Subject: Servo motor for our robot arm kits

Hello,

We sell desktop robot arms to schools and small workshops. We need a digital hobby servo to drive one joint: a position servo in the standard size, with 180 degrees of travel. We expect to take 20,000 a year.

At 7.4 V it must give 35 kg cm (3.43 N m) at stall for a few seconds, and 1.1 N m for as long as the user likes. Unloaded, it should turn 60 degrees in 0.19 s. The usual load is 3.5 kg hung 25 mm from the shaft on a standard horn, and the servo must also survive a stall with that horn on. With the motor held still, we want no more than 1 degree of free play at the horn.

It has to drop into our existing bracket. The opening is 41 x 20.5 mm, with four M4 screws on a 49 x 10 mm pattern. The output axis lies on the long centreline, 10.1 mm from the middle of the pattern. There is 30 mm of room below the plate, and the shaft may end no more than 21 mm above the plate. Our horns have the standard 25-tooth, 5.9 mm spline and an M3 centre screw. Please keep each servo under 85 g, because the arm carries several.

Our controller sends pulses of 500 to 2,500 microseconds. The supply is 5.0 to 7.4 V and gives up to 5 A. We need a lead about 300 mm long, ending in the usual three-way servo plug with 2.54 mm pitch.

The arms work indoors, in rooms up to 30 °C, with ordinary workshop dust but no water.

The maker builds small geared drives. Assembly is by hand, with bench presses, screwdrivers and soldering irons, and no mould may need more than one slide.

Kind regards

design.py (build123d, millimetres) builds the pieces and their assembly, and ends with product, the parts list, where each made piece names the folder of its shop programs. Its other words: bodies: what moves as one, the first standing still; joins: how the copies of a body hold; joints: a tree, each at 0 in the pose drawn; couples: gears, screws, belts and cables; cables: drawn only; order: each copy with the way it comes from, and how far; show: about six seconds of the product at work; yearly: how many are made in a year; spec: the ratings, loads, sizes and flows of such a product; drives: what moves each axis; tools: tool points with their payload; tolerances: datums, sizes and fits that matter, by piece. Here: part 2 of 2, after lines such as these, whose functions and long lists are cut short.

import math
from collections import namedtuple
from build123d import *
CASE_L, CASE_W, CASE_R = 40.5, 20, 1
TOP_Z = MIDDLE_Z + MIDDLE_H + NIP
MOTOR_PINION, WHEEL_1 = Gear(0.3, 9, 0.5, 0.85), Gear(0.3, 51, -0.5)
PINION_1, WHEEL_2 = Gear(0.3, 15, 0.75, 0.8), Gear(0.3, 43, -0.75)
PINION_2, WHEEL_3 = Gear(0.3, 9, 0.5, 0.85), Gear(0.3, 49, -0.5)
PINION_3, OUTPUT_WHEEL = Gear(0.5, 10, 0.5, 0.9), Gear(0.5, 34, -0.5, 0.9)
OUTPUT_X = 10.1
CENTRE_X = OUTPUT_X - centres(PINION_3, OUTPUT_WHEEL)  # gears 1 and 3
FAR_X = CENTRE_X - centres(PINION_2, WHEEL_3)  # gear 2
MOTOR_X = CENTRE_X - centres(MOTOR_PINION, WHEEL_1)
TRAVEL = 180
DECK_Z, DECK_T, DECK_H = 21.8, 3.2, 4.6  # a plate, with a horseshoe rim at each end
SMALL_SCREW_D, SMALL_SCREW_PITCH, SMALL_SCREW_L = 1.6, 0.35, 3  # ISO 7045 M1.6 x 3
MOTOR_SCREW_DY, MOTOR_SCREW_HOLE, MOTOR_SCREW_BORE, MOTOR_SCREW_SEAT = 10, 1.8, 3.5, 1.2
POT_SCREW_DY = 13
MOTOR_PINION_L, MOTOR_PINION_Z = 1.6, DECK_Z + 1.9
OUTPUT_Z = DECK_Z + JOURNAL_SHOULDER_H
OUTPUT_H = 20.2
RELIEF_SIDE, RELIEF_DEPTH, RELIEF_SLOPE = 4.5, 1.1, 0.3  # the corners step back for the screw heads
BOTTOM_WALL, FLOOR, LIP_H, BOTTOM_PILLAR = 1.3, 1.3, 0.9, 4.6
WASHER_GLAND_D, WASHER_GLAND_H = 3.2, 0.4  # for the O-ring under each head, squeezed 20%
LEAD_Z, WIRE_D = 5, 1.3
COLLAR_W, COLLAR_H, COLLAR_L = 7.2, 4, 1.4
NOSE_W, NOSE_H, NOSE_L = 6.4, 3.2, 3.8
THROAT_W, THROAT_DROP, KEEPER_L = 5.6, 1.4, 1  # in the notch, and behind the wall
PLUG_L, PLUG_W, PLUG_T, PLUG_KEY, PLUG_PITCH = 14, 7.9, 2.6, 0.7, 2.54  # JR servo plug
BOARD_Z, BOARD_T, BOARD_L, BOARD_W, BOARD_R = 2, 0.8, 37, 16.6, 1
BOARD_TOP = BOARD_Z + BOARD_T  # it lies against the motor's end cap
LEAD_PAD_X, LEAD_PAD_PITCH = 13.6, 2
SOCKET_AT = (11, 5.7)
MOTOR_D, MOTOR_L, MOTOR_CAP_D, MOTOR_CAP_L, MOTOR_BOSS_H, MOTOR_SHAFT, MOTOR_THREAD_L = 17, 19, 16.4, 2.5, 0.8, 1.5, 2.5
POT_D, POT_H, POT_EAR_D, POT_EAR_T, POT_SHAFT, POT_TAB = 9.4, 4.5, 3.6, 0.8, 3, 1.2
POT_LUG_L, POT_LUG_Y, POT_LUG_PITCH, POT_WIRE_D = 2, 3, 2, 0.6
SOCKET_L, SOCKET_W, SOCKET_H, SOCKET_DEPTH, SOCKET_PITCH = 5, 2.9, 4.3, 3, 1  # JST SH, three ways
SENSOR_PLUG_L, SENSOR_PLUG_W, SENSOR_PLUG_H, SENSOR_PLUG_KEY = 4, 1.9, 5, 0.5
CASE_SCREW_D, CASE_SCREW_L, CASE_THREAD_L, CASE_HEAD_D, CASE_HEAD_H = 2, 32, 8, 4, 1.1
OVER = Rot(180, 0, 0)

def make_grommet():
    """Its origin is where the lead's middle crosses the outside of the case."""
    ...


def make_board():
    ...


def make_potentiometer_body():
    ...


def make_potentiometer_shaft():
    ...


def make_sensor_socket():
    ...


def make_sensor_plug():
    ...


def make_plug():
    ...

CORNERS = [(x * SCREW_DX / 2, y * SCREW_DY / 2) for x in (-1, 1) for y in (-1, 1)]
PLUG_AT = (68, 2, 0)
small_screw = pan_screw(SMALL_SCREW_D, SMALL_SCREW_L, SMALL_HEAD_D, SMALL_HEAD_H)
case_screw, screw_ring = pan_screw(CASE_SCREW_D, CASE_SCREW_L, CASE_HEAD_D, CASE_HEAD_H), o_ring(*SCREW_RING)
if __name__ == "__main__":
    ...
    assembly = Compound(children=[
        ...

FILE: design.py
        Location((OUTPUT_X, 0, DECK_Z)) * make_potentiometer_body(),  # Potentiometer body-1
        Location((OUTPUT_X, 0, DECK_Z)) * make_potentiometer_shaft(),  # Potentiometer shaft-1
        *[Location((MOTOR_X, side * MOTOR_SCREW_DY / 2, DECK_Z + MOTOR_SCREW_SEAT)) * small_screw for side in (-1, 1)],  # Small screw
        *[Location((OUTPUT_X, side * POT_SCREW_DY / 2, DECK_Z - POT_EAR_T)) * OVER * small_screw for side in (-1, 1)],  # Small screw
        Location((0, 0, BOARD_Z)) * make_board(),  # Board-1
        Location((*SOCKET_AT, BOARD_TOP)) * make_sensor_socket(),  # Sensor socket-1
        Location((*SOCKET_AT, BOARD_TOP + SOCKET_H - SOCKET_DEPTH)) * make_sensor_plug(),  # Sensor plug-1
        Location((CASE_L / 2, 0, LEAD_Z)) * make_grommet(),  # Grommet-1
        *[Location((x, y, RELIEF_DEPTH + WASHER_GLAND_H / 2)) * screw_ring for x, y in CORNERS],  # Screw O-ring
        *[Location((x, y, RELIEF_DEPTH)) * OVER * case_screw for x, y in CORNERS],  # Case screw
        Location(PLUG_AT) * make_plug(),  # Plug-1
    ])

MOTOR = "brushed DC servo motor 17 x 19, shaft 1.5, 7.4 V, 18000 rpm, 1.2 ohm, stall 23.6 mN m at 6.2 A, with varistor ring"
POTENTIOMETER = "servo potentiometer 9 mm, 5k linear, 330 deg track, no end stop, tab shaft"
BALL_BEARING = "ball bearing 686, open, 6 x 13 x 3.5"
GEAR_STEEL, TOUGH_STEEL = "case-hardening steel 16MnCr5", "alloy steel 42CrMo4"  # the second as sold, at 30 HRC, for the two lightly loaded wheels
ABOVE, BELOW = [0, 0, 1], [0, 0, -1]
HORN_ARM = 25  # to the outer hole of a standard horn


def axle(name, x, **more):
    return {"name": name, "type": "hinge", "on": "case", "moves": name, "at": [x, 0, TOP_Z], "axis": ABOVE, **more}


def copies(name, *numbers):
    return [f"{name}-{n}" for n in numbers]


def lead_wire(k, colour):
    """One core of the flat lead, from its pad through the grommet to the plug."""
    # The lead is sold 300 long, and is drawn shorter
    along, y = [1, 0, 0], k * WIRE_D
    way = [
        [LEAD_PAD_X - 1, k * LEAD_PAD_PITCH, BOARD_TOP + WIRE_D / 2], [CASE_L / 2 - BOTTOM_WALL - KEEPER_L, y, LEAD_Z], [CASE_L / 2 + COLLAR_L + NOSE_L, y, LEAD_Z],
        [43, y + PLUG_AT[1], LEAD_Z], [PLUG_AT[0], k * PLUG_PITCH + PLUG_AT[1], PLUG_T / 2],
    ]
    return {"d": WIRE_D, "finish": colour, "through": [["case", point, along] for point in way]}


def sensor_wire(k, colour):
    """One wire from its lug to the plug, in a loop that lets the board be plugged in outside the case."""
    x, plug_x, plug_y = OUTPUT_X + k * POT_LUG_PITCH, SOCKET_AT[0] + k * SOCKET_PITCH, SOCKET_AT[1]
    lug_z, plug_z = DECK_Z - POT_H - POT_LUG_L, BOARD_TOP + SOCKET_H - SOCKET_DEPTH + SENSOR_PLUG_H
    way = [
        ([x, POT_LUG_Y, lug_z], BELOW), ([x, 0, lug_z - 2.5], [0, -1, 0]), ([x, -4, lug_z - 2.5], [0, -1, 0]), ([plug_x, -7, lug_z - 3], BELOW),
        ([plug_x, plug_y - 2.5, plug_z + 2.5], [0, 1, 0]), ([plug_x, plug_y, plug_z], BELOW),
    ]
    return {"d": POT_WIRE_D, "finish": colour, "through": [["case", point, along] for point, along in way]}


product = {
    "name": "Digital servo, standard size, 35 kg cm, 180 degrees",
    "yearly": 20000,
    "pieces": {
        "Top cover": {"folder": "top_cover", "material": "PA6-GF30", "finish": "black plastic"},
        "Middle case": {"folder": "middle_case", "material": "aluminium 6063-T6", "finish": "#e8321a anodised aluminium"},
        "Bottom cover": {"folder": "bottom_cover", "material": "PA6-GF30", "finish": "black plastic"},
        "Label": {"folder": "label", "material": "PET", "finish": "white plastic"},
        "Grommet": {"folder": "grommet", "material": "TPE", "finish": "black rubber"},
        "Gear deck": {"folder": "gear_deck", "material": "aluminium A380", "finish": "aluminium"},
        **{f"{place} bush": {"folder": f"{place.lower()}_bush", "material": "phosphor bronze", "finish": "bronze"} for place in ("Deck", "Post", "Centre", "Far")},
        "Motor pinion": {"folder": "motor_pinion", "material": "brass C360", "finish": "brass"},
        **{f"Pinion {n}": {"folder": f"pinion_{n}", "material": GEAR_STEEL, "finish": "steel"} for n in (1, 2, 3)},
        **{f"Wheel {n}": {"folder": f"wheel_{n}", "material": steel, "finish": "steel"} for n, steel in ((1, TOUGH_STEEL), (2, TOUGH_STEEL), (3, GEAR_STEEL))},
        "Output gear": {"folder": "output_gear", "material": GEAR_STEEL, "finish": "nickel"},
        "Coupler": {"folder": "coupler", "material": "acetal (POM)", "finish": "white plastic"},
        "Board": {"folder": "board", "material": "FR4", "finish": "green plastic"},
        "Motor can": {"bought": MOTOR, "material": "steel", "finish": "zinc steel", "grams": 21.7, "threads": [
            {"male": False, "d": SMALL_SCREW_D, "pitch": SMALL_SCREW_PITCH, "from": [0, side * MOTOR_SCREW_DY / 2, 0], "to": [0, side * MOTOR_SCREW_DY / 2, -MOTOR_THREAD_L]} for side in (-1, 1)]},
        "Motor shaft": {"bought": MOTOR, "material": "steel", "finish": "steel", "grams": 0.3},
        "Potentiometer body": {"bought": POTENTIOMETER, "material": "PBT", "finish": "blue plastic", "grams": 0.9},
        "Potentiometer shaft": {"bought": POTENTIOMETER, "material": "brass", "finish": "brass", "grams": 0.6},
        "Sensor socket": {"bought": "JST SH socket BM03B-SRSS-TB, 3 ways at 1.0, upright", "material": "PA6", "finish": "white plastic", "grams": 0.1},
        "Sensor plug": {"bought": "JST SH plug SHR-03V-S, keyed, on three 30 AWG wires", "material": "PBT", "finish": "white plastic", "grams": 0.1},
        **{f"{place} bearing {ring} ring": {"bought": BALL_BEARING, "material": "bearing steel", "finish": "steel", "grams": grams}
           for place in ("Lower", "Upper") for ring, grams in (("inner", 0.5), ("outer", 1.4))},
        "Grease": {"bought": "lithium grease with PTFE, NLGI 2, 0.1 ml", "material": "grease", "finish": "white plastic", "grams": 0.1},
        # The rings keep dust out. The seams only overlap: the servo is not waterproof.
        "Shaft O-ring": {"bought": "ORING 6x1"},
        "Screw O-ring": {"bought": "ORING 2x0.5"},
        "Small screw": {"bought": "ISO7045 M1.6x3"},  # set with a drop of thread-locker, which is not listed
        "Case screw": {"bought": "thread-forming screw for plastics 2 x 32, low pan head, cross recess", "material": "steel", "finish": "blackened steel", "grams": 0.8, "threads": [
            {"male": True, "d": CASE_SCREW_D, "pitch": -0.6, "from": [0, 0, CASE_THREAD_L - CASE_SCREW_L], "to": [0, 0, -CASE_SCREW_L]}]},
        "Plug": {"bought": "JR servo plug, 3 A lasting and 5 A peak, 3 sockets at 2.54, keyed, on its 22 AWG lead", "material": "PBT", "finish": "black plastic", "grams": 0.5},
    },
    "bodies": {
        "case": ["Middle case-1"],
        "output": ["Output gear-1", "Coupler-1", "Potentiometer shaft-1", "Lower bearing outer ring-1", "Upper bearing inner ring-1"],
        "gear 3": ["Pinion 3-1", "Wheel 3-1"],
        "gear 2": ["Pinion 2-1", "Wheel 2-1"],
        "gear 1": ["Pinion 1-1", "Wheel 1-1"],
        "rotor": ["Motor shaft-1", "Motor pinion-1"],
    },
    "joins": [
        ["Deck bush-1", "Gear deck-1", "press"], ["Post bush-1", "Gear deck-1", "press"],
        ["Centre bush-1", "Top cover-1", "press"], ["Far bush-1", "Top cover-1", "press"],
        ["Motor pinion-1", "Motor shaft-1", "press"], *[[f"Wheel {n}-1", f"Pinion {n}-1", "press"] for n in (1, 2, 3)],
        ["Coupler-1", "Output gear-1", "press"],
        ["Lower bearing outer ring-1", "Output gear-1", "press"], ["Upper bearing outer ring-1", "Top cover-1", "press"],
        ["Board-1", "Motor can-1", "solder"], ["Sensor socket-1", "Board-1", "solder"], ["Sensor plug-1", "Sensor socket-1", "press"],
        ["Label-1", "Top cover-1", "glue"], ["Grease-1", "Gear deck-1", "rests"],
    ],
    "joints": [
        axle("output", OUTPUT_X, range=[-TRAVEL / 2, TRAVEL / 2]),  # the controller's range
        axle("gear 3", CENTRE_X), axle("gear 2", FAR_X), axle("gear 1", CENTRE_X), axle("rotor", MOTOR_X),
    ],
    "couples": [
        {"follows": "gear 3", "drive": "output", "ratio": -OUTPUT_WHEEL.teeth / PINION_3.teeth, "between": ["Pinion 3-1", "Output gear-1"]},
        {"follows": "gear 2", "drive": "gear 3", "ratio": -WHEEL_3.teeth / PINION_2.teeth, "between": ["Pinion 2-1", "Wheel 3-1"]},
        {"follows": "gear 1", "drive": "gear 2", "ratio": -WHEEL_2.teeth / PINION_1.teeth, "between": ["Pinion 1-1", "Wheel 2-1"]},
        {"follows": "rotor", "drive": "gear 1", "ratio": -WHEEL_1.teeth / MOTOR_PINION.teeth, "between": ["Motor pinion-1", "Wheel 1-1"]},
    ],
    # At the limit of 4.8 A the motor gives 18.3 mN m. Through 301 : 1 that leaves 3.43 N m at an efficiency of 0.62,
    # and the greased train should reach 0.72. Free of drag it takes 0.167 s for 60 degrees; the speed given here leaves 11% for drag.
    "drives": [{"joint": "output", "by": ["Motor can-1", "Motor shaft-1"], "rated": 1.1, "peak": 3.43, "speed": 320, "brake": False}],
    # The payload hangs on a standard horn, and asks 0.86 N m there. The horn is the user's, and is left off
    "tools": [{"on": "Output gear-1", "at": [OUTPUT_X + HORN_ARM, 0, OUTPUT_Z + OUTPUT_H], "payload_kg": 3.5}],
    # Rails: 5.0 to 7.4 V, 4.8 A at most, from the plug by the red and brown cores to J1; 3.3 V, 10 mA, from regulator U2.
    # Motor: bridge Q1 to Q4 (12 A) on gate driver U3, through the motor's two tags in the board at M1. Each leg keeps its own dead time,
    # and the bridge brakes between pulses. Shunt R6 reports the current to controller U1, and comparator U4 limits it to 4.8 A in a stall or on a reversal.
    # PTC thermistor R10, at the motor's end cap, takes the motor off the supply at 90 C, and latch U5 keeps it off until the plug is pulled, whatever U1 asks.
    # Potentiometer: 3.3 V and ground from J2, its wiper to the converter of U1, by three wires and a keyed plug.
    # Heat: holding the rated 1.1 N m takes 0.96 A and 1.3 W, and moving against it 1.35 A and 2.9 W with the winding hot.
    # That brings the middle case 20 or 45 K over the room, and the winding 35 or 75 K.
    # The firmware of U1, which closes the loop and gives up a stall, is not part of this design
    # Command: pulses of 500 to 2500 microseconds on the orange core to U1. It has no brake, fan or stop button: pulling the plug cuts the drive.
    "cables": [
        lead_wire(-1, "#5a2f28 plastic"), lead_wire(0, "#e0301e plastic"), lead_wire(1, "#f59a1e plastic"),
        sensor_wire(-1, "red plastic"), sensor_wire(0, "white plastic"), sensor_wire(1, "black plastic"),
    ],
    "order": [
        {"put": ["Middle case-1"]},
        {"group": "motor", "steps": [{"put": ["Motor can-1", "Motor shaft-1"]}, {"put": ["Motor pinion-1"], "from": ABOVE, "travel": 5}]},
        {"group": "first gear", "steps": [{"put": ["Wheel 1-1"]}, {"put": ["Pinion 1-1"], "from": ABOVE, "travel": 5}]},
        {"group": "deck", "steps": [
            {"put": ["Gear deck-1"]},
            {"put": ["Deck bush-1", "Post bush-1"], "from": ABOVE, "travel": 12},
            {"put": ["Potentiometer body-1", "Potentiometer shaft-1"], "from": BELOW, "travel": 12},
            {"put": copies("Small screw", 3, 4), "from": BELOW, "travel": 12},
            {"put": ["Grease-1"], "path": [[0, 0, 1.6], [0, -20, 0]]},
            {"put": ["@first gear"], "from": [0, -1, 0], "travel": 20},
            {"put": ["@motor"], "from": BELOW, "travel": 10},
            {"put": copies("Small screw", 1, 2), "from": ABOVE, "travel": 12},
        ]},
        {"put": ["@deck"], "from": ABOVE, "travel": 30},
        {"group": "second gear", "steps": [{"put": ["Wheel 2-1"]}, {"put": ["Pinion 2-1"], "from": ABOVE, "travel": 8}]},
        {"put": ["@second gear"], "from": ABOVE, "travel": 16},
        {"group": "output shaft", "steps": [
            {"put": ["Output gear-1"]},
            {"put": ["Coupler-1"], "from": BELOW, "travel": 8},
            {"put": ["Lower bearing inner ring-1", "Lower bearing outer ring-1"], "from": BELOW, "travel": 6},
        ]},
        {"put": ["@output shaft"], "from": ABOVE, "travel": 16},
        {"group": "third gear", "steps": [{"put": ["Pinion 3-1"]}, {"put": ["Wheel 3-1"], "from": ABOVE, "travel": 8}]},
        {"put": ["@third gear"], "from": ABOVE, "travel": 26},
        # The upper bearing is pressed into the cover by its outer ring, and the cover then slides over the three shafts.
        {"group": "cover", "steps": [
            {"put": ["Top cover-1"]},
            {"put": ["Centre bush-1", "Far bush-1", "Shaft O-ring-1"], "from": BELOW, "travel": 18},
            {"put": ["Upper bearing inner ring-1", "Upper bearing outer ring-1"], "from": BELOW, "travel": 16},
        ]},
        {"put": ["@cover"], "from": ABOVE, "travel": 24},
        # The lead, with grommet and plug on it, is soldered to the board first, and the three go in as one
        {"put": ["Grommet-1"], "from": BELOW, "travel": 8},
        {"group": "amplifier", "steps": [
            {"put": ["Board-1"]}, {"put": ["Sensor socket-1"], "from": ABOVE, "travel": 5}, {"put": ["Sensor plug-1"], "from": ABOVE, "travel": 6},
        ]},
        {"put": ["@amplifier"], "from": BELOW, "travel": 12},
        {"put": ["Plug-1"], "from": [1, 0, 0], "travel": 10},
        {"put": ["Bottom cover-1"], "from": BELOW, "travel": 12},
        {"put": copies("Screw O-ring", 1, 2, 3, 4), "from": BELOW, "travel": 5},
        {"put": copies("Case screw", 1, 2, 3, 4), "from": BELOW, "travel": 36},
        {"put": ["Label-1"], "from": ABOVE, "travel": 10},
    ],
    "show": [
        {"move": {"output": TRAVEL / 2}, "seconds": 1.2}, {"move": {"output": -TRAVEL / 2}, "seconds": 2.2},
        {"move": {"output": TRAVEL / 4}, "seconds": 1.6}, {"move": {"output": 0}, "seconds": 1},
    ],
    # The grip of this bore alone carries the motor's torque.
    "tolerances": {"Motor pinion": {"features": [{"at": [0, 0, MOTOR_PINION_L / 2], "size": "JS8"}]}},
    "spec": {
        "grams": 70,
        "volts": 7.4,
        "watts": 10,  # 1.35 A, moving against the rated torque; a stall takes 30 W, and is for seconds only
        "size": [None, CASE_W, OUTPUT_Z + OUTPUT_H],
        "mates": [["Output gear-1", "M3"]],
        "loads": [{"joint": "output", "newton_metres": 3.43}],
    },
}
